**Background**

Technicians who splice telecom fibre must first cut the bare glass square. They do this at benches, in vans and beside cabinets, often with one hand on the fibre. We need an optical fibre cleaver: a small hand tool that holds the stripped fibre, cuts it and is then ready for the next one.

**Goals**

- One press and release of the hand makes one cut, with no separate resetting. The press takes at most 10 N.
- The cut end is within 1° of square.
- It takes 125 µm glass with 0.25 mm or 0.9 mm coating, and 3.0 mm cable.
- Cleave length can be set from 10 to 16 mm, as the splicers require, and read to 1 mm.
- It uses the spare blade that customers already stock: a carbide disc, 20 mm diameter, 4 mm bore, 2 mm thick, with 24 positions of about 2,000 cuts each. One blade should last 40,000 cuts. The user turns or changes it with hand tools.
- Glass offcuts can be kept in the tool.

**Constraints**

- Closed size: at most 95 mm along the fibre, 90 mm across it and 55 mm high.
- Mass: at most 200 g with its blade.
- Closed, it survives 100 N pressed on the middle of its front edge, and does not tip under that press.
- It cannot spring open when carried.
- It is used dry, since oil spoils a splice, and among glass splinters.
- Volume: 20,000 a year. Production cost: at most 45 euros, blade included.
- The maker builds precision hand tools. Its toolroom cannot handle a shaping tool with more than two side slides. Assembly is by hand, and final adjustments must be reachable from outside with ordinary hex keys.

---

Positions are in mm: x forward from the lid's hinge, y along the fibre from the blade's plane, z up from the bench.

## What one press has to do

The press must grip the glass, nick it, bend it until it breaks, and leave the tool ready again. The hand pushes about 60 mm from the hinge, so 10 N gives 600 N mm for all of this. The 100 N overload must bypass the glass and rubber.

## Decisions

**1. The blade runs under the fibre, in the body.** A blade in the lid would need less depth below the glass. But its height would then include the hinge's clearances, 0.02 to 0.04 mm in each bore, and the rim is set only 0.05 mm above the lower pads. In the body, the lid's play does not reach the blade. The 20 mm disc puts the fibre at z 27.

**2. A spring drives the blade, and the rising lid winds it.** A slider pushed by hand breaks the one-press rule. A direct linkage from the lid would move the blade while the clamps are still closing. So a lever on the clamp arm pushes the carriage forward as the lid opens by 47°, and a latch holds it.

- The drive spring has 0.045 N/mm. Cocked, it is squeezed 25.4 mm: 1.14 N. After 13.8 mm of travel it still gives 0.5 N, against an estimated 0.3 N of friction.
- The lid spring must beat drive spring, friction and lid weight. The estimate is 47 N mm available at full opening against 38 needed.

**3. The carriage runs on a bought miniature ball guide.** A plain slide 5 mm wide with 0.03 mm clearance would be cheaper. It could roll by 0.03/5 = 0.006 rad, and the rim stands 14 mm out from the rail's back: 0.08 mm of height error, more than the 0.05 mm setting. Milled shoulders align rail and block.

**4. Steel stops the clamps; rubber only grips.** If rubber took the hand, 10 N at the nose would put 15.6 N on pads of 66 mm². That is 0.24 MPa, or about 0.05 mm of squeeze in 1 mm of 5 MPa rubber, as much as the rim's setting. Instead, each stainless clamp has ground lands level with its pad. The lands meet, and the glass sinks about 0.06 mm into each pad. One clamp design serves all four places.

**5. The clamps close before the latch trips.** The clamp arm and lid share the shaft, with two springs between them. When the lands meet, the lid goes on by 1.7°.

- Each spring has 1.14 N/mm and ends squeezed 4.27 mm: 4.9 N.
- At the nose the pair needs 9.7 × 38.5/60 = 6.2 N. The release adds about 0.5 N.
- The latch stands 0.96 mm in the deck. The trip screw has used 0.59 mm when the lands meet, so 0.37 mm remains.

**6. The glass rides over the rim.** Clamped, its underside is 0.11 mm below the rim's top. Over the free 10 mm span it bows up with 192EIδ/L³ = 192 × 0.863 × 0.11/1000 = 0.02 N, a light touch for a nick.

**7. The blade's bracket also times the break.** Its top edge is a cam that holds the anvil 1.4 mm up. The rim passes the two fibre positions after 6.3 and 9.65 mm; the anvil's finger is free at 13.8 of the 14.5 mm stroke. The anvil then bends the glass by 0.4 mm. No second trigger needs setting.

**8. Blade height is a tilt.** The bracket pivots 16 mm from the blade's centre and 29 mm from an M3 screw. A turn of 13° moves the rim 0.01 mm; the range is 0.4 mm either way. Keys reach this screw through the floor, the lock screw through the side cover and the trip screw through the lid cover.

**9. One holder takes all three fibres.** A 120° vee carries both coatings, and a 3.3 mm trough carries the cable. A magnet holds the flap shut, and its foam pad yields to each size. The released glass springs up at least 0.14 mm clear of the returning rim.

**10. The frame is die-cast aluminium A380.** Milling it from solid would not suit the cost aim. Zinc casts well but weighs 2.4 times as much: about 12 g of aluminium changed to zinc would use up the 17 g left under the mass limit, and the body alone holds more. The carriage's room opens to one side and the lock's recess to the rear, which makes two slides.

A leg with a rubber foot stands under the shelf's end. Without it the tool would tip at an estimated 3 N on the flap or 0.9 N at the shelf's end, and a finger closing the flap can push harder than that. With it, a push on the middle of the flap falls inside the feet. The leg is cast with the body and draws downward, so it needs no third slide.

## Making 20,000 a year

- **Body, lid, clamp arm, carriage:** die-cast with 1° draft, then drilled. Milling is kept to seats, thrust faces, shoulders and the anvil's guide. All but the carriage are painted.
- **Covers, bin lid, blade guard:** moulded ABS. **Holder:** glass-filled PBT, with grooves and scale formed in the mould.
- **Clamps, anvil, its slide, bracket, lock slide:** metal injection moulding, which suits small steel shapes at this volume. Clamps and bracket are ground where they locate or meet other pieces; anvil finger and cam are hardened.
- **Return lever:** pressed and sintered, so it has one thickness.
- **Release pin:** turned. **Spring guide:** headed wire. **Flap:** stamped and chromed.
- **Clamp pads:** vulcanised into ground clamps; the mould must allow for shrinkage. The anvil pad is pressed; feet, bumper and flap pad are cut from sheet.
- **Springs:** wound from wire.
- **Bought:** blade, ball guide, shaft, pins, magnet, clip, screws, and a PTFE-lined hinge bush that runs dry.

## Order of assembly

1. Fit release pin, spring and clip to the body, then bumper and guide.
2. Add the carriage with its height screw and spring, then latch and drive spring.
3. Fit bracket, blade, guard and lower clamps.
4. Build the clamp arm with clamps, anvil, springs and lever; hang it in the covered lid.
5. Set the lid on the body, push in the shaft and lock it. Add the transport lock.
6. Pin the flap to the holder and screw the holder in.
7. Set the blade height on sample fibre; fit side cover, bin lid and feet.

## Check against the brief

- **One press, no resetting:** to be tested; the lid spring's margin is small, and a stronger one must be wound if the carriage fails to latch.
- **10 N press:** 6.7 N worked out; to be tested.
- **Within 1° of square:** to be tested.
- **Fibre sizes:** the vee and trough take all three; whether the magnet holds the flap shut on 3.0 mm cable is to be tested.
- **Cleave length:** met; the scale runs from 10 to 20 mm in 1 mm steps.
- **Spare blade:** met; it fits a 3.98 mm post. With the side cover off, its screw is reached from the side, and the blade turns on the post or lifts out through the deck's slot.
- **40,000 cuts:** 24 × 2,000 = 48,000; to be tested.
- **Offcuts:** met, with a lidded bin, about 20 × 13 × 21 mm inside.
- **Closed size:** met, 82 × 78.5 × 48.6 mm against 95 × 90 × 55.
- **Mass:** met, 183 g against 200.
- **100 N:** the clamp arm sees about 46 MPa at its thin front section, against a yield strength near 160; the whole tool is to be tested.
- **No tipping under the press:** met; the nose ends near x 64, inside the front foot's edge at 69.
- **Carrying:** met once the lock is slid over and screwed tight; it stops the lid about 3° from shut.
- **Dry use among splinters:** to be tested; nothing is sealed. Ball guides normally run lubricated, so the guide's supplier must confirm that this one may run dry, and it needs a shield against splinters from the blade's slot.
- **Two slides, outside adjustment:** met; the body's die has two, and hex keys of 1.5 and 2 mm fit the three screws. Assembly by hand is to be tried on the first pieces.
- **Cost:** not costed, so the 45 euros are not shown; blade, ball guide, castings and moulded pieces must be quoted at 20,000 a year before release. Castings, moulded steel pieces, the repeated clamp and standard screws serve it.

Weak spots: the shelf's front corner still overhangs the feet, and the tool tips at an estimated 5 N there; it needs a second leg, which isn't in the model yet. The lid is undamped, so the thumb must follow it up; a free release is still to be tried, and the lid's stop buffered if it suffers. The 0.37 mm latch margin depends on the trip screw's setting and lies on the latch pin's tapered tip, so its hold is to be tested. If it slips, the screw must be set 0.2 mm higher, which brings the hold past the taper.

design.py (build123d, millimetres) builds the pieces and their assembly, and ends with product, the parts list, where each made piece names the folder of its shop programs. Its other words: bodies: what moves as one, the first standing still; joins: how the copies of a body hold; joints: a tree, each at 0 in the pose drawn; after: joints that move first; holds_by: the pair that keeps a setting, or hand, or load; flexible: thin and springy; stops: copies that meet at the end of a range; followers: pushed along until they touch; springs: their two ends; order: each copy with the way it comes from, and how far; show: about six seconds of the product at work; limbs: a latch, tab or flap that bends as part of its piece; yearly: how many are made in a year; spec: the ratings, loads, sizes and flows of such a product. Part 1 of 2:

FILE: design.py
"""One-step optical fibre cleaver. x runs from hinge to nose, y along the fibre; the blade's plane is y = 0."""
from functools import cache
from math import cos, degrees, radians, sin

from build123d import *


DRAFT = 1
# Body
FLOOR, BELT, DECK, SLOPE = 1.5, 19, 24.5, 53  # underside, parting line, top, and the shoulder's lean
REAR, FRONT, LEFT, SEAM = -6, 70, -20, 14
SHELF_X, SHELF_END, SHELF_Z = (21.5, 54), -47.5, 17.5
LEG_X, LEG_Y = (28, 38), (-47, -40)  # under the shelf's end, beside the holder's screw
SEAT_X, SEAT_Y, SEAT_Z, SEAT_R = (26.5, 49.3), 9.3, 23, 2  # pocket of the lower clamps
SLOT_END, SLOT_Y = 56, 3.7
STOCK = 0.3
# Hinge; the lid and all that it carries are drawn shut
HINGE_Z, SHAFT_D, LUG_R, OPEN = 27.5, 4, 5, 47
BODY_LUG_Y, LID_LUG_Y, LUG_STOCK, LUG_FOOT = (7.5, 11.85), (11.9, 20), 0.5, 22.3
ARM_LUG_Y = BODY_LUG_Y[0] - 0.03  # both are milled: the clamp arm floats 0.06 along the fibre
ARM_LUGS_Y = (-7.9, -1.8), (4.9, 7.9)  # as cast
BUSH_D, BUSH_L = 5.5, 8  # the arm's left bearing, and the lid spring's arbor
LID_REAR, LID_Z, NOSE_Y = -1, 33, 13
HORN_X = -7.4  # back of the buttresses that stop the open lid
ROOF_Z, ROOF_TOP = 39.4, 41
COVER_WALL, COVER_SCREWS = 1.3, ((25, 39), (49, 39.7))  # x, and z of the head's seat
ARM_Y, ARM_Z, ARM_SPLIT, ARM_WEB, ARM_TOP, ARM_END = 9.5, 31, 35, 35.8, 37.7, 56.2
NOSE_SCREW_X, NOSE_SCREW_Y, NOSE_SCREW_Z = 53.2, 6, 36.4
PRESS = degrees((ROOF_Z - ARM_TOP) / ARM_END)  # the lid's travel after the pads have met
# Clamps and anvil
FIBRE_X, FIBRE_Z = 38.5, 27
CLAMP_Y, CLAMP_W, CLAMP_H, CLAMP_L, CLAMP_EAR, CLAMP_PITCH = 7, 4, FIBRE_Z - SEAT_Z, 12.6, 1.8, 17
PAD_L, PAD_T = 8.4, 1
PAD_SEAT = CLAMP_H - PAD_T  # moulded flush: steel lands on steel and takes the hand, and the fibre sinks 0.06 into each pad
CLAMP_HOLES = [(FIBRE_X + i * CLAMP_PITCH / 2, j * CLAMP_Y) for j in (-1, 1) for i in (-1, 1)]
ANVIL_X, ANVIL_Y, ANVIL_Z, ANVIL_TOP = (31.8, 46), 2.3, 28, 29.7
ANVIL_SCREW_X, ANVIL_PLAY, ANVIL_PAD_H = 43.8, 0.15, 1.35  # dropped, the pad bends the fibre 0.4
FINGER_Z, CAM_Z, CAM_X = 24.4, 25.8, (31.5, 45.6)
ANVIL_LIFT = CAM_Z - FINGER_Z + 0.3
STEM_X, STEM_L, SHOULDER_D = 33.8, 10, 3  # the anvil's guide stands over its finger
SLIDE_TOP, ANVIL_PEG_X, ANVIL_SPRING_Z = 32.4, 37.8, 38.8
SLIDE_ROOF, TOWER_Z, TOWER_R = SLIDE_TOP + ANVIL_LIFT, SLIDE_TOP + STEM_L, 3
POCKET_Y, POCKET_Z = 6.3, 32.5  # the springs' pockets
# Carriage, drawn cocked
STROKE, OVERRUN = 14.5, 0.6
RAIL_X, RAIL_Y, RAIL_Z, RAIL_L, RAIL_PITCH = 30, -14, 13, 40, 15
BLOCK_X, BLOCK_H, BLOCK_PITCH, BLOCK_W, RAIL_W = 36, 6, 8, 12, 5
RAIL_EDGE, BLOCK_EDGE = RAIL_Z - RAIL_W / 2, RAIL_Z - BLOCK_W / 2  # milled shoulders that keep the blade's path level
CARRIAGE_X, CARRIAGE_Y, CARRIAGE_Z = (3.55 + STROKE, 61.3), (RAIL_Y + BLOCK_H, -3.3), (4.2, 19.3)
BLADE_X, BLADE_D, BLADE_BORE, BLADE_T, BLADE_BEVEL = 45, 20, 4, 2, 2.4
BLADE_Z = FIBRE_Z + 0.05 - BLADE_D / 2
BRACKET_T, BRACKET_Z, PIVOT_X, SETTING_X, BRACKET_SCREW_Z, SETTING = 2, 10.3, 29, 58, 13.6, 0.8
HEIGHT_Y, PIVOT_L, PIVOT_PLAY = CARRIAGE_Y[1] + BRACKET_T / 2, BRACKET_T + 0.03, 0.15
LEDGE_Z, HEEL_X, HEEL_Z = 9.2, 23, 13.2  # a spring under its heel keeps the bracket on the height screw
DRIVE_Y, DRIVE_Z, DRIVE_X = -12, 6, (48.5, 62.1)
GUIDE_D, GUIDE_L, GUIDE_HEAD_D, GUIDE_HEAD_H, GUIDE_PLUG = 1.5, 31, 2.4, 1.4, 6
# Release pin and latch
PIN_X, PIN_Y, PIN_TOP, PIN_D, PIN_TRAVEL = 23.4, -6.5, 30.5, 2.4, 1.3
PIN_SEAT, PIN_HEAD_D, PIN_HEAD_H, CLIP_Z, CLIP_T, GROOVE_D = 22, 3.2, 0.7, 28, 0.4, 1.5
LATCH_TOP, LATCH_L, LATCH_SEAT = PIN_SEAT - PIN_HEAD_H, 10, 7.3
# Return lever and lid spring
LEVER_Y, RING_R, LEVER_SCREW_X, LEVER_Z = (1.2, 4.7), 6, 17, 29.5
TAIL_L, TAIL_R, TAIL_BACK = 21, 1.75, 5  # shut, it stands clear of the carriage as the bumper gives
PUSH_X = TAIL_L * sin(radians(OPEN - TAIL_BACK)) + TAIL_R
WIRE_D, COIL_R, COIL_PITCH, COIL_Y, COIL_TURNS, LEGS, LEG_RISE = 0.9, 3.4, 0.92, -5.35, 6, (8, 10), 10
# Holder and flap
HOLDER_X, HOLDER_END, HOLDER_Z, CABLE_X, JACKET_STOP = (29.7, 45.7), -9.2, 22, 35.35, -13.5
HOLDER_TOP, FINE_X, FINE_DEPTH = FIBRE_Z + 0.35, 38.7, 0.2
HOLDER_SCREWS, HOLDER_SEAT = ((41.5, -41), (41.5, -23.5)), 19.5
FLAP_PIN, FLAP_Y, FLAP_W, FLAP_T, FLAP_Z, FLAP_OPEN = (31.3, 25.3), -26.75, 9.5, 0.8, 30, 77
FLAP_RUNS, FLAP_BENDS = (8.6, 0.9, 7.8, 3.4), (-75, 82, 42)
EAR_W, EAR_HOLE = 3, 1.65
EAR = [(0, 3.5), (-1.2, 2.7, 0.5), (-1.95, -1.7, 1.6), (1.35, -1.7, 1.5), (EAR_W, 3.5)]  # about the pin; its heel stops the open flap
MAGNET_AT, MAGNET_D, MAGNET_H = (42.7, -27.5), 4, 3
# Side cover, bin and transport lock
SIDE_T, SIDE_SCREWS = 2, ((-2, 18.5), (65.5, 6))
BIN_X, BIN_Y, BIN_HINGE, KNUCKLE_R, KNUCKLE_X, BIN_OPEN = (25.5, 49), 30, (32.7, 24.2), 1.7, (30, 33.5, 44, 47.5), 186
CATCH_X, CATCH_Y, CATCH_Z, CATCH_T, BARB = BIN_X[1] + 0.7, (18.5, 23.5), 17, 1, 0.55  # the bin lid's snap
LOCK_X, LOCK_T, LOCK_Y, LOCK_Z, LOCK_TOP = -2, 3, -16, 16.8, 22.6
LOCK_EDGES, LOCK_FOOT, TOOTH_W, TOOTH_Z, LOCK_TRAVEL = (-18.7, -12.2), 11.7, 2, 24.65, 2.2
FEET = [(64.5, 3.7), (58, -15.6), (0.8, -15.6), (-0.5, 10.5)]
BIN_Z, BIN_FOOT = FLOOR - 0.16, (37, 26, 0.05)  # a fifth foot, on the bin's drafted underside
BUMPER_AT = (1.55, -5.8, 17.8)

# Rubber and foam blocks: length, width, thickness, corner radius
FOOT, CLAMP_PAD = (9, 6, FLOOR, 1), (PAD_L, CLAMP_W - 0.1, PAD_T, 0)
FLAP_PAD = (5.4, 7.5, 3, 0.5)  # soft, 0.04 MPa at 25%; squeezed 0.35 on the holder, so it yields to any of the three fibres
BUMPER = (3.2, 4, 2, 0.5)
# Coil springs: wire, outside diameter, active coils, free length, fitted length
DRIVE_SPRING = (0.22, 2.4, 44, 39, DRIVE_X[1] - DRIVE_X[0])
LATCH_SPRING = (0.15, 2.2, 5, 5.6, LATCH_TOP - LATCH_L - LATCH_SEAT)
RELEASE_SPRING = (0.25, 3.4, 3, 5, CLIP_Z - DECK)
ANVIL_SPRING = (0.22, 3, 9, 10.6, ANVIL_SPRING_Z - SLIDE_TOP)
CLAMP_SPRING = (0.35, 3, 7, 10, ROOF_Z - POCKET_Z)  # also the height spring
HEEL_SEAT = HEEL_Z - CLAMP_SPRING[-1]

UP, DOWN, IN, OUT, AHEAD, BACK = (0, 0, 1), (0, 0, -1), (0, -1, 0), (0, 1, 0), (1, 0, 0), (-1, 0, 0)
PITCHES = {2: 0.4, 2.5: 0.45, 3: 0.5}
BELOW, ABOVE = (Align.CENTER, Align.CENTER, Align.MAX), (Align.CENTER, Align.CENTER, Align.MIN)


def rect(u0, u1, v0, v1, r=0):
    return [(u0, v0, r), (u1, v0, r), (u1, v1, r), (u0, v1, r)]


def outline(axis, at, corners):
    """A face across an axis, from corners (u, v) or (u, v, radius): x, y across Z; x, z across Y; y, z across X."""
    plane = {"X": Plane.YZ.offset(at), "Y": Plane.XZ.offset(-at), "Z": Plane.XY.offset(at)}[axis]
    with BuildSketch(plane) as sketch:
        with BuildLine():
            Polyline([c[:2] for c in corners], close=True)
        make_face()
        for u, v, *radius in corners:
            if any(radius):
                fillet(sketch.vertices().sort_by_distance((u, v, 0))[0], radius[0])
    return sketch.sketch.face()


def prism(axis, start, end, corners, taper=0):
    """An outline extruded along an axis; with taper it narrows toward its end."""
    base, way = outline(axis, start, corners), getattr(Axis, axis).direction * (end - start)
    solid = Solid.extrude(base, way)
    walls = [f for f in solid.faces() if abs(f.normal_at().dot(way)) < 1e-6]
    return solid.draft(walls, Plane(base.center(), z_dir=way), taper) if taper else solid


def creases(shape):
    def angle(edge):
        a, *_, b = [f.normal_at(edge @ 0.5) for f in shape.faces() if edge in f.edges()]
        return a.get_angle(b)
    return [e for e in shape.edges() if angle(e) > 20]


def rod(at, along, d, length):
    return Solid.make_cylinder(d / 2, length, Plane(at, z_dir=along))


def on_hinge(r, y0, y1):
    return rod((0, y0, HINGE_Z), OUT, 2 * r, y1 - y0)


def swung(x, z, angle=OPEN):
    """Where a point of the shut lid stands when the lid is raised."""
    a, z = radians(angle), z - HINGE_Z
    return x * cos(a) - z * sin(a), HINGE_Z + x * sin(a) + z * cos(a)


def drilled(at, along, d, depth, **more):
    return {"at": at, "along": along, "d": d, "depth": depth, **more}


def reamed(at, along, d, depth):
    return drilled(at, along, round(d - 0.2, 1), depth, ream=d)


def tapped(at, along, size, depth):
    pitch = PITCHES[size]
    return drilled(at, along, size - pitch, depth + 1.5 * pitch, tap=size, tap_depth=depth)


def bored(blank, holes):
    with BuildPart() as piece:
        add(blank)
        for h in holes:
            add(rod(h["at"], h["along"], h.get("ream", h["d"]), h["depth"]), mode=Mode.SUBTRACT)
            if "tap" in h:
                add(rod(h["at"], h["along"], h["tap"], h["tap_depth"]), mode=Mode.SUBTRACT)
    return piece.part


# ---------------------------------------------------------------- body

RAIL_HOLES_X = [RAIL_X + i * RAIL_PITCH for i in (-1, 0, 1)]
LUG_CUTS = (LUG_FOOT, 5.5), (DECK, 7.5)  # floor and front end
DECK_HOLES = [tapped((x, y, SEAT_Z), DOWN, 2, 3.6) for x, y in CLAMP_HOLES]
PIN_BORE = reamed((PIN_X, PIN_Y, DECK), DOWN, 2.5, 5)
LATCH_BORE = drilled((PIN_X, PIN_Y, FLOOR), UP, 3.8, PIN_SEAT - FLOOR)  # the latch finds it within 0.65 either way
BODY_HOLES = [
    reamed((0, -BODY_LUG_Y[1], HINGE_Z), OUT, SHAFT_D + 0.02, 2 * BODY_LUG_Y[1] + 1),
    tapped((HORN_X, sum(BODY_LUG_Y) / 2, HINGE_Z), AHEAD, 2.5, 6.4),  # locks the shaft
    tapped((FRONT, DRIVE_Y, DRIVE_Z), BACK, 3, 9),
    tapped((LOCK_X, LOCK_Y, LOCK_Z), AHEAD, 2, 3.8),
    drilled((SETTING_X, HEIGHT_Y, FLOOR), UP, 3.3, 3),  # key to the blade's height screw
    *[tapped((x, RAIL_Y, RAIL_Z), IN, 2, 3.8) for x in RAIL_HOLES_X],
    *[tapped((x, SEAM, z), IN, 2, 3.8) for x, z in SIDE_SCREWS],
    *[drilled((x, y, HOLDER_SEAT), UP, 2.1, 4) for x, y in HOLDER_SCREWS],
]


@cache
def body_room():
    """The carriage's room, open toward the side cover."""
    with BuildPart() as room:
        add(prism("Y", SEAM, -14.5, [(-4.3, 3.3, 1.5), (62.3, 3.3, 1.5), (62.3, 9, 0.5), (67.3, 9, 1.5), (67.3, 20.7, 3),
                                     (1.2, 20.7, 1.2), (1.2, 15.8, 0.3), (-4.3, 15.8, 1.5)], DRAFT))
        fillet(room.edges().group_by(Axis.Y)[0], 0.6)
        add(prism("Y", -13, -17.5, rect(5, 60, 4, 19.3, 1), 3))
        fillet(room.edges().group_by(Axis.Y)[0], 0.6)
        add(prism("Y", -18, -11, rect(-8, 2, 0, 22), DRAFT), mode=Mode.SUBTRACT)  # wall behind the lock
        add(prism("Y", -18, RAIL_Y + STOCK, rect(RAIL_X - 21, RAIL_X + 21, RAIL_Z - 3, RAIL_Z + 3, 1), 3), mode=Mode.SUBTRACT)
        add(prism("Y", -18, RAIL_Y + 1.1, rect(RAIL_X - 21.5, RAIL_X + 21.5, RAIL_EDGE - 1.9, RAIL_EDGE + 0.55, 0.5), 3), mode=Mode.SUBTRACT)
    return room.part


def lock_recess():
    with BuildPart() as recess:
        add(prism("X", -20, LOCK_X, rect(-25, -BODY_LUG_Y[1], LOCK_FOOT - 0.3, 30), DRAFT))
        add(prism("Z", 12, 26, [(LOCK_X, -18.5), (1, -21), (LOCK_X, -21)]))
    return recess.part


@cache
def body_casting():
    x0, x1 = SHELF_X
    back = [(64.3, LEFT, 3), (FRONT, -14.3, 3), (FRONT, SEAM), (REAR, SEAM), (REAR, -16.5, 2), (-2.5, LEFT, 2)]
    plan = [(x0, LEFT, 4), (x0, SHELF_END, 5), (x1, SHELF_END, 6), (x1, LEFT, 4), *back]
    with BuildPart() as body:
        add(prism("Z", BELT, DECK + 1, plan, DRAFT))
        add(prism("Y", -50, 20, [(-10, 0), (FRONT + 0.05, 0), (FRONT + 0.05, DECK, 4.5), (-10, DECK)]), mode=Mode.INTERSECT)
        for corner in (rect(x1 + 1, 90, -70, LEFT - 1.2, 4.5), rect(-30, x0 - 1.8, -70, LEFT - 1.2, 3.5)):
            add(prism("Z", BELT, DECK + 1, corner, -SLOPE), mode=Mode.SUBTRACT)  # runs from the side into the shelf
        fillet([e for e in creases(body.part) if e.center().Z > BELT + 0.3 and e.center().Y < -12], 1.2)
        add(prism("Z", BELT, SHELF_Z + 0.5, plan, DRAFT))
        add(prism("Z", BELT, SHELF_Z, rect(27.3, 48.5, SHELF_END, LEFT + 1), DRAFT))
        add(prism("Z", BELT, FLOOR, back, DRAFT))
        add(prism("Z", BELT, FLOOR, rect(*LEG_X, *LEG_Y, 1.5), DRAFT))  # the shelf's leg, hollow toward the body
        add(prism("Z", 0, SHELF_Z - 1, rect(LEG_X[0] + 2.4, LEG_X[1] - 2.4, LEG_Y[0] + 2.3, LEG_Y[1] + 2, 1), DRAFT), mode=Mode.SUBTRACT)
        # thumb recess over the nose
        with BuildPart(mode=Mode.SUBTRACT):
            for z in (0, DECK + 1):
                add(prism("Z", BELT, z, rect(60, 80, -9, 9, 4), -DRAFT))
            add(prism("Y", -12, 12, [(50, -1), (68.9, -1), (69.25, BELT), (69.15, DECK - 0.8, 4.5), (50, DECK - 0.8)]), mode=Mode.SUBTRACT)
        add(on_hinge(LUG_R + 0.4, LEFT - 1, SEAM + 1), mode=Mode.SUBTRACT)
        # hinge lugs; their horns stop the open lid
        horn = [(HORN_X, BELT), (-3, BELT), (0, HINGE_Z), swung(LID_REAR + 0.02, 32), swung(LID_REAR + 0.07, 36), (HORN_X + 0.3, 32.1)]
        inner = BODY_LUG_Y[0] - LUG_STOCK
        for s in (-1, 1):
            with BuildPart():
                add(prism("Y", -13, 13, [(-LUG_R, 21), (LUG_R + 0.2, 21), (LUG_R, HINGE_Z), (-LUG_R, HINGE_Z)]))
                add([on_hinge(LUG_R, -13, 13), prism("Y", -13, 13, horn)])
                add(prism("Z", BELT, 33, rect(-8, 8, s * inner, s * BODY_LUG_Y[1]), DRAFT), mode=Mode.INTERSECT)
            add(prism("Y", s * inner, s * BODY_LUG_Y[1], [(HORN_X, BELT), (REAR + 0.5, BELT - 2.8), (REAR + 0.5, BELT)]))
        add([body_room(), lock_recess()], mode=Mode.SUBTRACT)
        # slots for the return lever and the blade, and a pocket for the lid spring's leg
        y0, y1 = LEVER_Y[0] - 0.3, LEVER_Y[1] + 0.3
        add([prism("Z", 15, DECK + 1, rect(-4, 11.5, y0, y1, 0.8), -2), on_hinge(RING_R + 0.4, y0, y1)], mode=Mode.SUBTRACT)
        add(prism("Z", 20, DECK + 1, [(14, -SLOT_Y, 2), (SLOT_END, -SLOT_Y, 2), (SLOT_END, SLOT_Y, 2), (49, SLOT_Y), (49, 4.8),
                                      (28, 4.8), (28, 5.5), (14, 5.5, 2)], -2), mode=Mode.SUBTRACT)
        add(prism("Z", HINGE_Z - LEGS[0] - 0.5, DECK + 1, rect(-COIL_R - WIRE_D / 2 + 0.03, -1, COIL_Y - 1.6, COIL_Y + 1, 0.5), -2), mode=Mode.SUBTRACT)
        add(prism("Z", SEAT_Z + STOCK, DECK + 1, rect(SEAT_X[0] + STOCK, SEAT_X[1] - STOCK, STOCK - SEAT_Y, SEAT_Y - STOCK, SEAT_R), -3), mode=Mode.SUBTRACT)
        add(prism("Z", HOLDER_Z, DECK + 1, rect(HOLDER_X[0] - 0.1, HOLDER_X[1] + 0.1, SHELF_END - 1, HOLDER_END + 0.1), -DRAFT), mode=Mode.SUBTRACT)
        add([rod((x, y, HOLDER_SEAT), DOWN, 4, 3) for x, y in HOLDER_SCREWS], mode=Mode.SUBTRACT)
        add(rod((FLAP_PIN[0], FLAP_Y - 7, FLAP_PIN[1]), OUT, 5, 14), mode=Mode.SUBTRACT)  # room for the flap's ears
    return body.part


def make_body():
    with BuildPart() as body:
        add(body_casting())
        add(prism("Z", SEAT_Z, DECK + 1, rect(*SEAT_X, -SEAT_Y, SEAT_Y, SEAT_R)), mode=Mode.SUBTRACT)
        add(prism("Y", RAIL_Y, RAIL_Y + 2, rect(RAIL_X - 23, RAIL_X + 23, RAIL_EDGE, RAIL_Z + 4)), mode=Mode.SUBTRACT)
        for s in (-1, 1):  # thrust faces of the lugs
            for z, x in LUG_CUTS:
                add(prism("Z", z, 34, rect(-10, x, s * (BODY_LUG_Y[0] - 3.15), s * BODY_LUG_Y[0], 1.5)), mode=Mode.SUBTRACT)
    return bored(body.part, [*DECK_HOLES, PIN_BORE, LATCH_BORE, *BODY_HOLES])


def make_blade_guard():
    x0 = SEAT_X[1]
    with BuildPart() as guard:
        add(prism("Z", DECK, DECK + 3, [(x0, -4.7), (58.3, -4.7, 3), (58.3, 4.7, 3), (x0, 4.7)], DRAFT))
        fillet(guard.edges().group_by(Axis.Z)[-1].sort_by(Axis.X)[1:], 2)
        plug = 0.17  # the slot is this much wider at the deck
        add(prism("Z", DECK, DECK - 2.5, [(x0, -SLOT_Y - plug), (SLOT_END + plug, -SLOT_Y - plug, 2 + plug),
                                          (SLOT_END + plug, 1), (x0, 1)], 2))  # locates it in the slot
        add(prism("Z", DECK - 3, DECK + 2, rect(x0 - 3, 55, -2.6, 3.2, 1.2), DRAFT), mode=Mode.SUBTRACT)
    return guard.part


def block(length, width, height, r):
    with BuildPart() as pad:
        add(prism("Z", 0, height, rect(-length / 2, length / 2, -width / 2, width / 2, r)))
    return pad.part


def make_foot():
    return block(*FOOT)


def make_bumper():
    return block(*BUMPER)


def make_lock_slide():
    """A strut that stands on the body."""
    y0, y1 = LOCK_EDGES
    with BuildPart() as slide:
        with BuildSketch(Plane.YZ.offset(LOCK_X)):
            add(outline("Z", 0, [(y0, LOCK_FOOT, 0.5), (y1, LOCK_FOOT, 0.5), (y1, TOOTH_Z, 0.2), (y1 - TOOTH_W, TOOTH_Z, 0.2),
                                 (y1 - TOOTH_W, LOCK_TOP, 0.3), (y0, LOCK_TOP, 0.5)]))
            with Locations((LOCK_Y + LOCK_TRAVEL / 2, LOCK_Z)):
                SlotOverall(LOCK_TRAVEL + 2.05, 2.4, mode=Mode.SUBTRACT)
        extrude(amount=-LOCK_T)
        add(prism("X", LOCK_X - LOCK_T, REAR - 2.5, rect(y1 - 2.5, y1, LOCK_FOOT, LOCK_FOOT + 1.8, 0.5), DRAFT))  # tab to push it by
    return slide.part


# ---------------------------------------------------------------- lid

LID_HOLES = [
    reamed((0, LEFT, HINGE_Z), OUT, SHAFT_D + 0.04, 41),
    *[drilled((58.2, -way[1] * NOSE_Y, 45.6), way, 2, 14) for way in (IN, OUT)],  # for a wrist cord
    tapped((PIN_X, PIN_Y, ROOF_TOP), DOWN, 3, 5),
    *[tapped((NOSE_SCREW_X, s * NOSE_SCREW_Y, ROOF_Z), UP, 2, 4.2) for s in (-1, 1)],
    *[drilled((x, 0, z), UP, 2.4, 3) for x, z in COVER_SCREWS],
]
COVER_EDGE = [(1.6, 35.6, 2.5), (51.3, 37.4, 3), (58, 52), (1.2, 52)]

@cache
def lid_shape(inset=0):
    """The outside that lid and cover share; with an inset, the cover's inside."""
    wide, narrow = LID_LUG_Y[1] - inset, NOSE_Y - inset
    half = [(LID_REAR, wide), (26 - inset / 2, wide, 4 - inset), (31.5 - inset / 2, narrow, 4 + inset), (66, narrow)]
    top = [(63.6, 48.3 - inset, 3.3), (34, 48.6 - inset, 15), (26, 47 - inset, 15), (10, 46 - inset, 40), (-3, 43.5 - inset)]
    with BuildPart() as shape:
        add(prism("Z", LID_Z, 50, [*half, *[(x, -y, *r) for x, y, *r in reversed(half)]], DRAFT))
        add(prism("Y", -25, 25, [(-3, LID_Z), (31.5, LID_Z), (57.4, ARM_SPLIT), *top]), mode=Mode.INTERSECT)
        walls = [f for f in shape.faces() if abs(f.normal_at().Y) > 0.3]
        rim = [e for f in walls for e in f.edges() if e.center().Z > 43 or e.center().X > 58]
        fillet(rim, 2.2 - inset)
    return shape.part


def lug_slab(y0, y1, top):
    return prism("Z", top, 22, rect(-9, 9, y0, y1), DRAFT)

def lid_room():
    """Room for the clamp arm, its tower and the return lever."""
    with BuildPart() as room:
        add(prism("Z", LID_Z - 1, ROOF_Z, rect(1.4, ARM_END + 0.4, -ARM_Y - 0.4, ARM_Y + 0.4, 1), DRAFT))
        add(on_hinge(RING_R + 0.4, LEVER_Y[0] - 0.3, LEVER_Y[1] + 0.3))
        r = TOWER_R + 0.4
        add(prism("Z", ROOF_Z, ROOF_TOP, rect(STEM_X - r - 0.4, ANVIL_PEG_X + r, -r, r, TOWER_R), 3))
    return room.part


@cache
def lid_casting():
    with BuildPart() as lid:
        add(lid_shape())
        add(prism("Y", -25, 25, COVER_EDGE), mode=Mode.SUBTRACT)
        add(prism("Z", ARM_SPLIT, ROOF_TOP, rect(1, 54, -11.3, 11.3), DRAFT))  # tunnel over the clamp arm
        add(lid_room(), mode=Mode.SUBTRACT)
        add(prism("Z", ROOF_Z, 37, [(PIN_X - 2.8, -10.5), (PIN_X + 2.8, -10.5), (PIN_X + 2.8, PIN_Y + 2.8, 2.7), (PIN_X - 2.8, PIN_Y + 2.8, 2.7)], DRAFT))
        (x0, z0), (x1, z1) = COVER_SCREWS  # seats of their heads
        add(rod((x0, 0, z0), UP, 5, 1))
        add(rod((x1, 0, z1), DOWN, 4.8, 1), mode=Mode.SUBTRACT)
        add([rod((NOSE_SCREW_X, s * NOSE_SCREW_Y, ROOF_TOP), UP, 4.5, 3) for s in (-1, 1)])
        # finger scoop in the nose
        with BuildPart(mode=Mode.SUBTRACT) as scoop:
            add(prism("Y", -12, 12, [(57.8, 35.8), (59.4, 43.6, 1.5), (66, 45), (66, 35.8)]))
            add(prism("Z", 35, 46, rect(55, 70, -10.3, 10.3), 3), mode=Mode.INTERSECT)
            fillet([e for e in scoop.edges() if abs(e.center().Y) > 9 and e.center().X < 65 and e.center().Z > 36], 1.2)
        for s in (-1, 1):
            with BuildPart():
                add(prism("Y", -21, 21, [(LID_REAR - 0.1, HINGE_Z), (LUG_R, HINGE_Z), (LUG_R + 0.1, LID_Z), (LID_REAR, LID_Z)]))
                add(on_hinge(LUG_R, -21, 21))
                add(lug_slab(s * LID_LUG_Y[0], s * LID_LUG_Y[1], LID_Z), mode=Mode.INTERSECT)
        # the lock's tooth runs in a groove of the lug, or stands under a step beside it
        groove = LOCK_EDGES[1] - TOOTH_W - 0.4
        add(prism("Z", 21, TOOTH_Z + 0.25, rect(-7, LOCK_X + 0.4, groove - LOCK_TRAVEL, -11), DRAFT), mode=Mode.SUBTRACT)
        with BuildPart(mode=Mode.SUBTRACT):
            add([prism("Z", HINGE_Z, z, rect(-7, LOCK_X + 0.3, groove, -11), -DRAFT) for z in (21, LID_Z)])
            add(on_hinge(3.2, -21, 0), mode=Mode.SUBTRACT)
    return lid.part


def make_lid():
    return bored(lid_casting(), LID_HOLES)


def make_lid_cover():
    with BuildPart() as cover:
        add(lid_shape())
        with BuildPart(mode=Mode.SUBTRACT):
            add(lid_shape(COVER_WALL))
            for x, z in COVER_SCREWS:  # screw bosses
                add(prism("Z", ROOF_TOP, 49, rect(x - 2.2, x + 2.2, -2.2, 2.2, 2), -DRAFT), mode=Mode.SUBTRACT)
        add(prism("Y", -25, 25, COVER_EDGE), mode=Mode.INTERSECT)
        for x, z in COVER_SCREWS:
            add(rod((x, 0, ROOF_TOP), UP, 1.7, z + 7 - ROOF_TOP), mode=Mode.SUBTRACT)
        add(rod((PIN_X, PIN_Y, ROOF_TOP), UP, 2.2, 8), mode=Mode.SUBTRACT)  # key to the trip screw
    return cover.part


STEM_BORE = reamed((STEM_X, 0, ARM_Z), UP, SHOULDER_D, TOWER_Z + 1 - ARM_Z)
ARM_HOLES = [
    reamed((0, -8, HINGE_Z), OUT, BUSH_D, 3), reamed((0, -8, HINGE_Z), OUT, SHAFT_D + 0.04, 17),
    tapped((LEVER_SCREW_X, sum(LEVER_Y) / 2, LID_Z), UP, 2, 3.6),
    drilled((PIN_X, PIN_Y, LID_Z), UP, 4, 3),
    *[tapped((x, y, ARM_Z), UP, 2, 4) for x, y in CLAMP_HOLES],
    *[drilled((NOSE_SCREW_X + 0.15, s * NOSE_SCREW_Y, NOSE_SCREW_Z), UP, 3.2, 2) for s in (-1, 1)],
]
ARM_BLOCK_X = (27.5, 49.3)
SLIDE_POCKET = (ANVIL_X[0] - 0.4, ANVIL_X[1] + 0.4, -ANVIL_Y - ANVIL_PLAY, ANVIL_Y + ANVIL_PLAY, 1.2)  # its sides keep the anvil from turning


def spring_hood():
    """Room for the lid spring behind the clamp arm's left lug."""
    r = COIL_R + 0.6
    with BuildPart() as room:
        add(prism("Y", -7, 0, [(-9, 22), (0, 22), (0, HINGE_Z - r), (r, HINGE_Z - r, r - 0.1), (r + 0.2, 36), (-9, 36)]))
        add(prism("Z", 22, 36, rect(-9, 9, COIL_Y - 0.5, 1), -DRAFT), mode=Mode.INTERSECT)
    return room.part


@cache
def arm_casting():
    with BuildPart() as arm:
        add(prism("Z", ARM_SPLIT, LID_Z, rect(4.3, ARM_BLOCK_X[0] + 1, -ARM_Y, ARM_Y), DRAFT))
        add(prism("Z", ARM_SPLIT, ARM_Z - STOCK, rect(*ARM_BLOCK_X, -ARM_Y, ARM_Y, 0.5), DRAFT))
        add(prism("Z", ARM_SPLIT, ARM_TOP, rect(ARM_BLOCK_X[0] + 0.5, ARM_END, -ARM_Y, ARM_Y, 1), DRAFT))
        add(prism("Z", ARM_SPLIT, ARM_WEB, rect(4.3, ARM_BLOCK_X[0] + 2, -ARM_Y, ARM_Y), DRAFT))
        add(prism("Z", ARM_SPLIT, TOWER_Z + STOCK, rect(STEM_X - TOWER_R, ANVIL_PEG_X + TOWER_R, -TOWER_R, TOWER_R, TOWER_R - 0.2), 1.5))
        for y0, y1 in ARM_LUGS_Y:
            with BuildPart():
                add(prism("Y", -8, 8, [(0, HINGE_Z), (LUG_R, HINGE_Z), (LUG_R + 0.3, ARM_SPLIT), (4.3, ARM_SPLIT), (2, HINGE_Z + LUG_R), (0, HINGE_Z + LUG_R)]))
                add(on_hinge(LUG_R, -8, 8))
                add(lug_slab(y0, y1, ARM_SPLIT), mode=Mode.INTERSECT)
        add(spring_hood(), mode=Mode.SUBTRACT)
        # pockets for the anvil's slide, the springs and screw heads
        add(prism("Z", ARM_Z - 1, SLIDE_ROOF, rect(ANVIL_X[0], ANVIL_X[1], 0.3 - ANVIL_Y, ANVIL_Y - 0.3, 1), 3), mode=Mode.SUBTRACT)
        with Locations((ANVIL_PEG_X, 0, SLIDE_ROOF)):
            Cone(1.75, 1.6, ANVIL_SPRING_Z - SLIDE_ROOF, align=ABOVE, mode=Mode.SUBTRACT)
        x = COVER_SCREWS[1][0]
        add(prism("Z", ARM_TOP - 1.4, ARM_TOP, rect(x - 3.2, x + 2.8, -2.8, 2.8, 2.5), -3), mode=Mode.SUBTRACT)
        for s in (-1, 1):
            with Locations((FIBRE_X, s * POCKET_Y, POCKET_Z)):
                Cone(1.65, 1.8, ARM_TOP - POCKET_Z, align=ABOVE, mode=Mode.SUBTRACT)
            add(rod((NOSE_SCREW_X + 0.15, s * NOSE_SCREW_Y, NOSE_SCREW_Z), DOWN, 4.5, 2), mode=Mode.SUBTRACT)
    return arm.part


def make_clamp_arm():
    """Carries the upper clamps on the lid's shaft; springs let the lid go on after the pads have met."""
    with BuildPart() as arm:
        add(arm_casting())
        add(prism("Z", ARM_Z - 1, ARM_Z, rect(20, 55, -12, 12)), mode=Mode.SUBTRACT)
        add(prism("Z", ARM_Z - 1, SLIDE_ROOF, rect(*SLIDE_POCKET)), mode=Mode.SUBTRACT)
        add(prism("Z", TOWER_Z, TOWER_Z + 1, rect(20, STEM_X + TOWER_R, -12, 12)), mode=Mode.SUBTRACT)
        add([prism("Z", 22, LID_Z - 0.1, rect(-9, 9, s * ARM_LUG_Y, s * 12)) for s in (-1, 1)], mode=Mode.SUBTRACT)
    return bored(arm.part, [STEM_BORE, *ARM_HOLES])


def clamp_blank(stock=0):
    w = CLAMP_W / 2
    with BuildPart() as clamp:
        with BuildSketch(Plane.XY.offset(-stock)):
            SlotCenterToCenter(CLAMP_PITCH, CLAMP_W)
            with GridLocations(CLAMP_PITCH, 1, 2, 1):
                Circle(1.1, mode=Mode.SUBTRACT)
        extrude(amount=CLAMP_EAR + stock)
        add(prism("Z", CLAMP_EAR, CLAMP_H + stock, rect(-CLAMP_L / 2, CLAMP_L / 2, -w, w), DRAFT))
        add(prism("Y", -w, w, rect(-PAD_L / 2, PAD_L / 2, PAD_SEAT, CLAMP_H + 1)), mode=Mode.SUBTRACT)
    return clamp.part


def make_clamp():
    return clamp_blank()


def make_clamp_pad():
    return block(*CLAMP_PAD)


SLIDE_HOLES = [tapped((x, 0, ANVIL_TOP), UP, 2, 4) for x in (STEM_X, ANVIL_SCREW_X)]


def slide_blank():  # hangs on the stem, a shoulder screw that runs in the clamp arm's tower
    with BuildPart() as slide:
        add(prism("Z", SLIDE_TOP, ANVIL_TOP, rect(*ANVIL_X, -ANVIL_Y, ANVIL_Y, 1.2), 0.5))
        add(rod((ANVIL_PEG_X, 0, ANVIL_TOP), UP, 2, 3), mode=Mode.SUBTRACT)
    return slide.part


def make_anvil_slide():
    return bored(slide_blank(), SLIDE_HOLES)


def make_anvil():
    (x0, x1), w = ANVIL_X, ANVIL_Y - 0.1
    with BuildPart() as anvil:
        add(prism("Z", ANVIL_Z, ANVIL_TOP, [(x0, -w, 1.2), (x1 - 1, -w), (x1, 1 - w), (x1, w - 1), (x1 - 1, w), (x0, w, 1.2)]))
        add(rod((ANVIL_PEG_X, 0, ANVIL_TOP), UP, 1.95, SLIDE_TOP + 1 - ANVIL_TOP))  # locates it, and the spring
        add(prism("Z", ANVIL_Z + 0.8, FINGER_Z, rect(x0, x0 + 2.9, CARRIAGE_Y[1], -1.6, 0.3), 0.5))  # the finger that rides on the cam
        add(rod((ANVIL_SCREW_X, 0, ANVIL_Z), UP, 2.2, 2), mode=Mode.SUBTRACT)
        add(rod((STEM_X, 0, ANVIL_TOP), DOWN, 2.4, 0.8), mode=Mode.SUBTRACT)  # clears the stem's tip
    return anvil.part


def make_anvil_pad():
    with BuildPart() as pad:
        Box(7.2, 3, ANVIL_PAD_H, align=ABOVE)
        with Locations((0, 0, 0.8)):
            Box(7.2, 1.2, 1, align=ABOVE, mode=Mode.SUBTRACT)  # straddles the nick
    return pad.part


LEVER_BORE = SHAFT_D + 0.4  # clear of the shaft: the lever sits on the clamp arm
LEVER_HOLES = [drilled((LEVER_SCREW_X, sum(LEVER_Y) / 2, LEVER_Z), UP, 2.2, 5)]


def lever_blank():
    with BuildPart() as lever:
        with BuildSketch(Plane.XZ.offset(-LEVER_Y[0])):
            with Locations(Location((0, HINGE_Z), -TAIL_BACK)):  # the tail that cocks the carriage
                Circle(RING_R)
                Polygon((-3.2, 0), (-TAIL_R, -TAIL_L), (TAIL_R - 0.3, -TAIL_L), (TAIL_R - 0.3, 0), align=None)
                with Locations((0, -TAIL_L)):
                    Circle(TAIL_R)
            add(outline("Z", 0, [(0, LEVER_Z), (19.5, LEVER_Z, 0.5), (19.5, LID_Z, 0.5), (0, LID_Z)]))
        extrude(amount=LEVER_Y[0] - LEVER_Y[1])
        fillet([e for e in lever.edges().filter_by(Axis.Y) if abs(Vector(e.center().X, e.center().Z - HINGE_Z).length - RING_R) < 0.01
                and e.center().Z < 31 and abs(e.center().Z - HINGE_Z) > 1], 1)
    return lever.part


def make_return_lever():
    return bored(lever_blank(), [drilled((0, LEVER_Y[0], HINGE_Z), OUT, LEVER_BORE, 5), *LEVER_HOLES])


COIL_ANGLE = 360 * COIL_TURNS + 90 - OPEN - LEG_RISE


def lid_spring_legs():
    """About z, each from the coil to its tip: the body's leg, then the clamp arm's."""
    coil = Helix(COIL_PITCH, COIL_PITCH * COIL_ANGLE / 360, COIL_R)
    return [Edge.make_line(coil @ end, coil @ end + coil % end * length) for end, length in ((0, -LEGS[0]), (1, LEGS[1]))]


def make_lid_spring():
    # its close coils are drawn as one ring
    legs = lid_spring_legs()
    with BuildPart() as spring:
        with BuildSketch(Plane.XY.offset(-WIRE_D / 2)):
            Circle(COIL_R + WIRE_D / 2 + 0.02)
            Circle(COIL_R - WIRE_D / 2 - 0.02, mode=Mode.SUBTRACT)
        extrude(amount=(legs[1] @ 0).Z + WIRE_D)
        add([rod(leg @ 0, leg % 0, WIRE_D, leg.length) for leg in legs])
    return spring.part


# ---------------------------------------------------------------- carriage

BLOCK_HOLES_Z = (RAIL_Z - BLOCK_PITCH / 2, RAIL_Z + BLOCK_PITCH / 2)
BLOCK_SEAT, BLOCK_THREAD = CARRIAGE_Y[0] + 2.6, 1.5
CARRIAGE_HOLES = [
    reamed((PIN_X, PIN_Y, CARRIAGE_Z[1]), DOWN, 2.55, 17),
    tapped((PIN_X, PIN_Y, CARRIAGE_Z[0]), UP, 3, 4),
    tapped((SETTING_X, HEIGHT_Y, CARRIAGE_Z[0]), UP, 3, 6),
    drilled((HEEL_X, HEIGHT_Y, LEDGE_Z), DOWN, 3.1, LEDGE_Z - HEEL_SEAT),
    drilled((DRIVE_X[0], DRIVE_Y, DRIVE_Z), BACK, GUIDE_D + 0.2, 4),  # the gap round the rod is under the spring's wire
    *[tapped((x, CARRIAGE_Y[1], BRACKET_SCREW_Z), IN, size, 5.6) for x, size in ((PIVOT_X, 2), (SETTING_X, 2.5))],
    *[drilled((BLOCK_X, BLOCK_SEAT, z), IN, 2.2, 4) for z in BLOCK_HOLES_Z],
]


def carriage_casting():
    (x0, x1), (y0, y1), (z0, z1) = CARRIAGE_X, CARRIAGE_Y, CARRIAGE_Z
    with BuildPart() as carriage:
        add(prism("Y", y0, y1 - 0.6, [(PUSH_X + 0.2, z0, 0.5), (x1, z0, 0.5), (x1, 17, 2), (52, z1, 2), (x0, z1, 0.5), (x0, 14.5), (PUSH_X + 0.2, 14.5, 0.5)], DRAFT))
        add(prism("Y", y0, LEVER_Y[1], rect(PUSH_X - 0.15, 19.5, z0, 14.5, 0.5), DRAFT))  # the return lever pushes here
        add(prism("Y", y0, 0.3, rect(SETTING_X - 3.3, x1, z0, LEDGE_Z, 0.5), DRAFT))  # ledge for the height screw
        add(prism("Y", y0, 0.3, rect(18.5, HEEL_X + 2.7, z0, LEDGE_Z, 0.5), DRAFT))  # ledge for the height spring
        for x in (PIVOT_X, SETTING_X):  # seats of the bracket
            add(prism("Y", y1 - 1, y1 + STOCK, rect(x - 2.8, x + 2.8, BRACKET_SCREW_Z - 2.1, BRACKET_SCREW_Z + 2.8, 1), 3))
        for y, z in ((y0 - STOCK, z1), (y0 - 1.3, BLOCK_EDGE + STOCK)):  # seat and shoulder of the guide's block
            add(prism("Y", y0, y, rect(BLOCK_X - 6, BLOCK_X + 6, z0, z, 0.5), DRAFT))
        add(prism("Y", y0, -9.3, rect(PIN_X - 2.8, PIN_X + 2.8, z0, z1, 0.5), DRAFT))  # boss for the latch pin
        add(prism("Y", y0, -14.2, rect(DRIVE_X[0] - 2.5, DRIVE_X[0] + 0.07, z0, 8.4, 0.5), DRAFT))  # seat of the drive spring
        add(prism("Y", BLOCK_SEAT, y1, rect(BLOCK_X - 2.2, BLOCK_X + 2.2, BLOCK_HOLES_Z[0] - 2.2, z1 + 3, 2), -3), mode=Mode.SUBTRACT)
        add(prism("Y", y1, y0 + 1.8, rect(40.5, 53, 6.5, 16.8, 1.5), 3), mode=Mode.SUBTRACT)
    return carriage.part


def make_carriage():
    y0, y1 = CARRIAGE_Y
    with BuildPart() as carriage:
        add(carriage_casting())
        add(prism("Y", y0, y0 - 2, rect(BLOCK_X - 7, BLOCK_X + 7, BLOCK_EDGE, 20)), mode=Mode.SUBTRACT)
        add(prism("Y", y1, y1 + 1, rect(PIVOT_X - 4, SETTING_X + 4, BRACKET_SCREW_Z - 3, BRACKET_SCREW_Z + 3)), mode=Mode.SUBTRACT)
    return bored(carriage.part, CARRIAGE_HOLES)


POST_D, POST_END = BLADE_BORE - 0.02, BLADE_T / 2 - 0.2
BRACKET_HOLES = [tapped((BLADE_X, POST_END, BLADE_Z), IN, 2.5, 5), reamed((PIVOT_X, CARRIAGE_Y[1] + BRACKET_T, BRACKET_SCREW_Z), IN, SHOULDER_D, 3)]


def bracket_blank(stock=0):
    """Carries the blade and pivots to set its height; its top edge is the cam that holds the anvil up."""
    back, face = CARRIAGE_Y[1] - stock, CARRIAGE_Y[1] + BRACKET_T
    with BuildPart() as bracket:
        add(prism("Y", back, face, [(26, BRACKET_Z, 2), (61, BRACKET_Z, 0.5), (61, 17, 2), (49, 21, 3), (CAM_X[1], 21, 1), (CAM_X[1], CAM_Z, 0.3),
                                    (CAM_X[0], CAM_Z, 0.5), (CAM_X[0], 17, 1), (HEEL_X - 2, HEEL_Z + 2.5, 0.5), (HEEL_X - 2, HEEL_Z, 0.3), (26, HEEL_Z, 0.5)]))
        add([rod((BLADE_X, back, BLADE_Z), OUT, 7.5, stock - BLADE_T / 2 - back), rod((BLADE_X, back, BLADE_Z), OUT, POST_D + 2 * stock, POST_END - back)])
        with BuildSketch(Plane.XZ.offset(-back)), Locations((SETTING_X, BRACKET_SCREW_Z)):
            SlotOverall(2.55 + 2 * SETTING, 2.9, rotation=90)
        extrude(amount=back - face, mode=Mode.SUBTRACT)
        add(rod((PIVOT_X, face, BRACKET_SCREW_Z), IN, 5.4, PIVOT_PLAY), mode=Mode.SUBTRACT)  # keeps it free under the pivot screw's head
    return bracket.part


def make_blade_bracket():
    return bored(bracket_blank(), BRACKET_HOLES)


PIN_L = PIN_TOP - LATCH_TOP


def make_release_pin():
    r, groove = PIN_D / 2, CLIP_Z - LATCH_TOP
    with BuildPart() as pin:
        revolve(outline("Y", 0, [(0, 0), (PIN_HEAD_D / 2, 0), (PIN_HEAD_D / 2, PIN_HEAD_H), (r, PIN_HEAD_H), (r, groove - 0.05),
                                 (GROOVE_D / 2, groove - 0.05), (GROOVE_D / 2, groove + CLIP_T), (r, groove + CLIP_T), (r, PIN_L, 1), (0, PIN_L)]), Axis.Z)
    return pin.part


def make_spring_guide():
    """A headed pin through drive spring and carriage; the spring keeps its head on the plug, and it aligns itself."""
    with BuildPart() as guide:
        Cylinder(GUIDE_D / 2, GUIDE_L, align=BELOW)
        Cylinder(GUIDE_HEAD_D / 2, GUIDE_HEAD_H, align=ABOVE)
    return guide.part


def coil_spring(wire, outer, coils, free, fitted):
    with BuildPart() as spring:
        Cylinder(outer / 2, fitted, align=ABOVE)
        Cylinder(outer / 2 - wire, fitted, align=ABOVE, mode=Mode.SUBTRACT)
    return spring.part


def make_drive_spring():
    return coil_spring(*DRIVE_SPRING)


def make_latch_spring():
    return coil_spring(*LATCH_SPRING)


def make_release_spring():
    return coil_spring(*RELEASE_SPRING)


def make_anvil_spring():
    return coil_spring(*ANVIL_SPRING)


def make_clamp_spring():
    return coil_spring(*CLAMP_SPRING)


# ---------------------------------------------------------------- holder and bin

EAR_Y = FLAP_W / 2 + FLAP_T  # from the flap's middle to an ear's inner face
FLAP_PIN_L = 30

# the pin is pressed into the first hole and slips into the second; both end in a window, so they leave no step
HOLDER_HOLES = [drilled((FLAP_PIN[0], y, FLAP_PIN[1]), way, d, depth) for y, way, d, depth in ((SHELF_END, OUT, 1.5, 20), (HOLDER_END, IN, 1.6, 17))]

def holder_moulding():
    x0, x1 = HOLDER_X
    top = HOLDER_TOP
    with BuildPart() as holder:
        add(prism("Z", HOLDER_Z, top, rect(x0, x1, SHELF_END, HOLDER_END, 0.4), DRAFT))
        fillet(holder.edges().group_by(Axis.Z)[-1], 0.25)
        add(prism("Z", top, top + 0.5, rect(33, 38.2, -19, HOLDER_END - 0.4), 10))  # cheeks at the blade's end
        add(prism("Z", top, top + 0.9, rect(34, 36.7, JACKET_STOP, JACKET_STOP + 1.2), 5))  # stop for the cable's jacket
        add(prism("Z", top, top + 0.7, rect(37.1, 40.3, -35.2, -33.2), 5))  # guide of the fine groove
        # a trough for 3.0 cable with a vee for its fibre, and a vee for 0.25 and 0.9 coated fibre
        add(prism("Y", SHELF_END, JACKET_STOP, rect(CABLE_X - 1.65, CABLE_X + 1.65, top - 1.6, top + 3, 1.6)), mode=Mode.SUBTRACT)
        # both coatings lie on the flanks of a 120 degree vee; past the flap it is sunk, so that the clamps can bring the fibre down to the pads
        for x, start, z in ((CABLE_X, JACKET_STOP, FIBRE_Z - 0.55), (FINE_X, SHELF_END, top - FINE_DEPTH), (FINE_X, -22, FIBRE_Z - 0.55)):
            add(prism("Y", start, HOLDER_END, [(x - 0.9, top + 1), (x - 0.52, z + 0.3), (x, z), (x + 0.52, z + 0.3), (x + 0.9, top + 1)]), mode=Mode.SUBTRACT)
        for length in range(10, 21):  # scale of cleave lengths, measured from the blade
            add(prism("Z", top - 0.15, top, rect(39.8, 42 if length % 5 else 45, -length - 0.12, -length + 0.12)), mode=Mode.SUBTRACT)
        with BuildSketch(Plane.XY.offset(top)):  # fields for the grooves' sizes
            with Locations((31.6, -41.3), (41, -41.3), (43.7, -41.3)):
                SlotOverall(7.4, 2.3, rotation=90)
        extrude(amount=-0.12, mode=Mode.SUBTRACT)
        for s in (-1, 1):
            y = FLAP_Y + s * (EAR_Y + FLAP_T / 2)
            add(prism("Z", HOLDER_Z + 1.2, top + 1, rect(x0 - 1, 34.4, y - 0.7, y + 0.7), -DRAFT), mode=Mode.SUBTRACT)
        add(rod((*MAGNET_AT, FIBRE_Z - MAGNET_H), UP, MAGNET_D + 0.15, MAGNET_H + 1), mode=Mode.SUBTRACT)
        # cored from below
        for y0, y1 in ((-45.8, -34.5), (-30.5, -23), (-19, -11)):
            add(prism("Z", HOLDER_Z, HOLDER_Z + 1.8, rect(32.8, 38, y0, y1, 0.5), DRAFT), mode=Mode.SUBTRACT)
        add(prism("Z", HOLDER_Z, top - 1, rect(FLAP_PIN[0] - 0.9, 33, FLAP_Y - 2, FLAP_Y + 2, 0.3), 0.5), mode=Mode.SUBTRACT)
        for y0, y1 in ((-45.8, -43.3), (-38.7, -31.5), (-21.2, -11)):
            add(prism("Z", HOLDER_Z, top - 2, rect(37.5, 44, y0, y1, 0.5), DRAFT), mode=Mode.SUBTRACT)
        add([rod((x, y, HOLDER_Z), UP, 1.4, 4.4) for x, y in HOLDER_SCREWS], mode=Mode.SUBTRACT)
    return holder.part


def make_holder():
    return bored(holder_moulding(), HOLDER_HOLES)


def make_flap():
    """About its pin; every bend has an inside radius of one thickness."""
    t, rise = FLAP_T, FLAP_Z - FLAP_PIN[1]
    with BuildPart() as flap:
        with BuildSketch(Plane.XZ):
            with BuildLine():
                run = Line((0, rise + t / 2), (FLAP_RUNS[0], rise + t / 2))
                for angle, length in zip(FLAP_BENDS, FLAP_RUNS[1:]):
                    bend = JernArc(run @ 1, run % 1, 1.5 * t, angle)
                    run = PolarLine(bend @ 1, length, direction=bend % 1)
            trace(line_width=t)
        extrude(amount=FLAP_W / 2, both=True)
        with BuildPart() as ear:
            add(prism("X", 0, EAR_W, [(0, rise), (EAR_Y, rise, t), (EAR_Y, rise - 1.2), (EAR_Y + t, rise - 1.2), (EAR_Y + t, rise + t, 2 * t), (0, rise + t)]))
            with BuildSketch(Plane.XZ.offset(-EAR_Y)):
                add(outline("Z", 0, EAR))
                Circle(EAR_HOLE / 2, mode=Mode.SUBTRACT)
            extrude(amount=-t)
        add(mirror(ear.part, Plane.XZ, mode=Mode.PRIVATE))
    return flap.part


def make_flap_pad():
    return block(*FLAP_PAD)


SIDE_HOLES = [drilled((KNUCKLE_X[0], *BIN_HINGE), AHEAD, 1.5, 18.5)]  # grips an ISO 8751 pin of 1.5
BIN_LID_HOLES = [drilled((KNUCKLE_X[1], *BIN_HINGE), AHEAD, 1.8, 11.5)]


def bin_room():
    return prism("Z", DECK, 3.4, rect(BIN_X[0] + 1.8, BIN_X[1] - 1.8, SEAM + 1.5, BIN_Y - 1.5, 1.5), 0.6)


def side_moulding():
    (y, z), r, outside = BIN_HINGE, KNUCKLE_R, SEAM + SIDE_T
    with BuildPart() as side:
        add(prism("Y", SEAM, outside, [(REAR + 0.3, FLOOR, 1), (FRONT - 0.3, FLOOR, 1), (FRONT, DECK, 5), (5.7, DECK), (5.7, 22), (REAR + 0.1, 22, 1)]))
        fillet([e for e in side.edges().group_by(Axis.Y)[-1] if e.center().X > 31], 0.8)
        add(prism("Y", SEAM, 26, [(1.5, FLOOR, 1), (26, FLOOR), (26, 22), (24.8, 22), (24.8, DECK, 0.6), (7, DECK, 0.6), (7, 22), (1.5, 22, 1)], DRAFT))
        add(prism("Y", SEAM, BIN_Y, [(BIN_X[0], BIN_Z, 2), (BIN_X[1], BIN_Z, 2), (BIN_X[1], DECK + 1), (BIN_X[0], DECK + 1)], DRAFT))
        add(prism("Z", DECK, DECK + 2, rect(20, 60, SEAM, 40)), mode=Mode.SUBTRACT)
        add(prism("Y", SEAM, 24.4, [(3.1, 3.2, 1), (25.2, 3.2, 1), (25.2, 20.3, 1), (23.2, 20.3), (23.2, 22.8, 1), (8.6, 22.8, 1), (8.6, 20.3), (3.1, 20.3, 1)], DRAFT), mode=Mode.SUBTRACT)
        add(bin_room(), mode=Mode.SUBTRACT)
        add(prism("Y", BIN_Y - 0.5, y + r, rect(KNUCKLE_X[0], KNUCKLE_X[3], 20.8, z - r - 0.2), DRAFT))  # the open lid rests here
        for x0, x1 in (KNUCKLE_X[:2], KNUCKLE_X[2:]):
            with BuildPart():
                add(prism("X", x0, x1, [(BIN_Y - 0.5, 22), (y + r, 22), (y + r, z + r, r), (y - r, z + r, r - 0.1), (y - r, z - 0.2), (BIN_Y - 0.5, z - 0.2)]))
                add(prism("Y", BIN_Y - 0.5, y + 2, rect(x0, x1, 20, 28), DRAFT), mode=Mode.INTERSECT)
        x = BIN_X[1] + BARB
        add(prism("Y", outside, CATCH_Y[1] + 0.5, [(x - 1, CATCH_Z - 0.55), (x, CATCH_Z + 0.45), (x, CATCH_Z + 0.7), (x - 1, CATCH_Z + 2.4)], 0.5))  # bead for the snap
        add([rod((x, SEAM, z), OUT, 2.3, SIDE_T) for x, z in SIDE_SCREWS], mode=Mode.SUBTRACT)
        add(rod((SETTING_X, SEAM, BRACKET_SCREW_Z), OUT, 3, SIDE_T), mode=Mode.SUBTRACT)  # key to the screw that locks the blade's height
    return side.part


def make_side_cover():
    return bored(side_moulding(), SIDE_HOLES)


def bin_lid_moulding():
    (y, z), r = BIN_HINGE, KNUCKLE_R
    x0, x1, top = KNUCKLE_X[1] + 0.15, KNUCKLE_X[2] - 0.15, z + r
    with BuildPart() as lid:
        add(prism("Z", DECK, top, rect(BIN_X[0] + 0.3, 57, SEAM + 0.3, BIN_Y + 0.3, 1.5), DRAFT))
        fillet(lid.edges().group_by(Axis.Z)[-1], 0.5)
        add([rod((x0, y, z), AHEAD, 2 * r, x1 - x0), prism("Z", DECK, top, rect(x0, x1, BIN_Y - 1, y))])
        add(prism("Z", top - 0.3, top, rect(27.6, 48.6, 15.8, 28.8, 1), -20), mode=Mode.SUBTRACT)
        with BuildPart():  # the snap: 30 degrees on, 45 off
            x, z = CATCH_X, CATCH_Z
            add(prism("Y", *CATCH_Y, [(x, DECK), (x, z + BARB), (x - BARB, z), (x - BARB, z - 0.2), (x, z - 1.15), (x + 2, z - 1.15), (x + 2, DECK)]))
            add(prism("Z", DECK, z - 2, rect(x - 2, x + CATCH_T + 0.08, *CATCH_Y), 0.5), mode=Mode.INTERSECT)
        for i in range(3):  # thumb grooves
            x = 51.2 + 2 * i
            add(prism("Z", top - 0.4, top, rect(x - 0.35, x + 0.35, 15.5, 29, 0.3), -20), mode=Mode.SUBTRACT)
    return lid.part


def make_bin_lid():
    return bored(bin_lid_moulding(), BIN_LID_HOLES)


# ---------------------------------------------------------------- bought parts

def pan_screw(d, length, head_d, head_h, star=False):
    with BuildPart() as screw:
        Cylinder(head_d / 2, head_h, align=ABOVE)
        fillet(screw.edges().group_by(Axis.Z)[-1], head_h / 2)
        with BuildSketch(Plane.XY.offset(head_h)):
            with PolarLocations(0, 3 if star else 2, angular_range=180):
                SlotOverall(head_d / 2, d / 4)
        extrude(amount=-0.6 * head_h, mode=Mode.SUBTRACT)
        Cylinder(d / 2, length, align=BELOW)
    return screw.part


def set_screw(d, length):
    with BuildPart() as screw:
        Cylinder(d / 2, length, align=BELOW)
        chamfer(screw.edges().group_by(Axis.Z)[0], 0.12 * d)
        with BuildSketch():
            RegularPolygon(d / 4, 6, major_radius=False)
        extrude(amount=-0.4 * length, mode=Mode.SUBTRACT)
    return screw.part


def socket_screw(d, length, head_d, head_h, shoulder_d=0, shoulder=0):
    with BuildPart() as screw:
        Cylinder(head_d / 2, head_h, align=ABOVE)
        chamfer(screw.edges().group_by(Axis.Z)[-1], 0.2)
        with BuildSketch(Plane.XY.offset(head_h)):
            RegularPolygon(0.4 * d, 6, major_radius=False)
        extrude(amount=-0.6 * head_h, mode=Mode.SUBTRACT)
        Cylinder(d / 2, length, align=BELOW)
        if shoulder:
            Cylinder(shoulder_d / 2, shoulder, align=BELOW)
    return screw.part
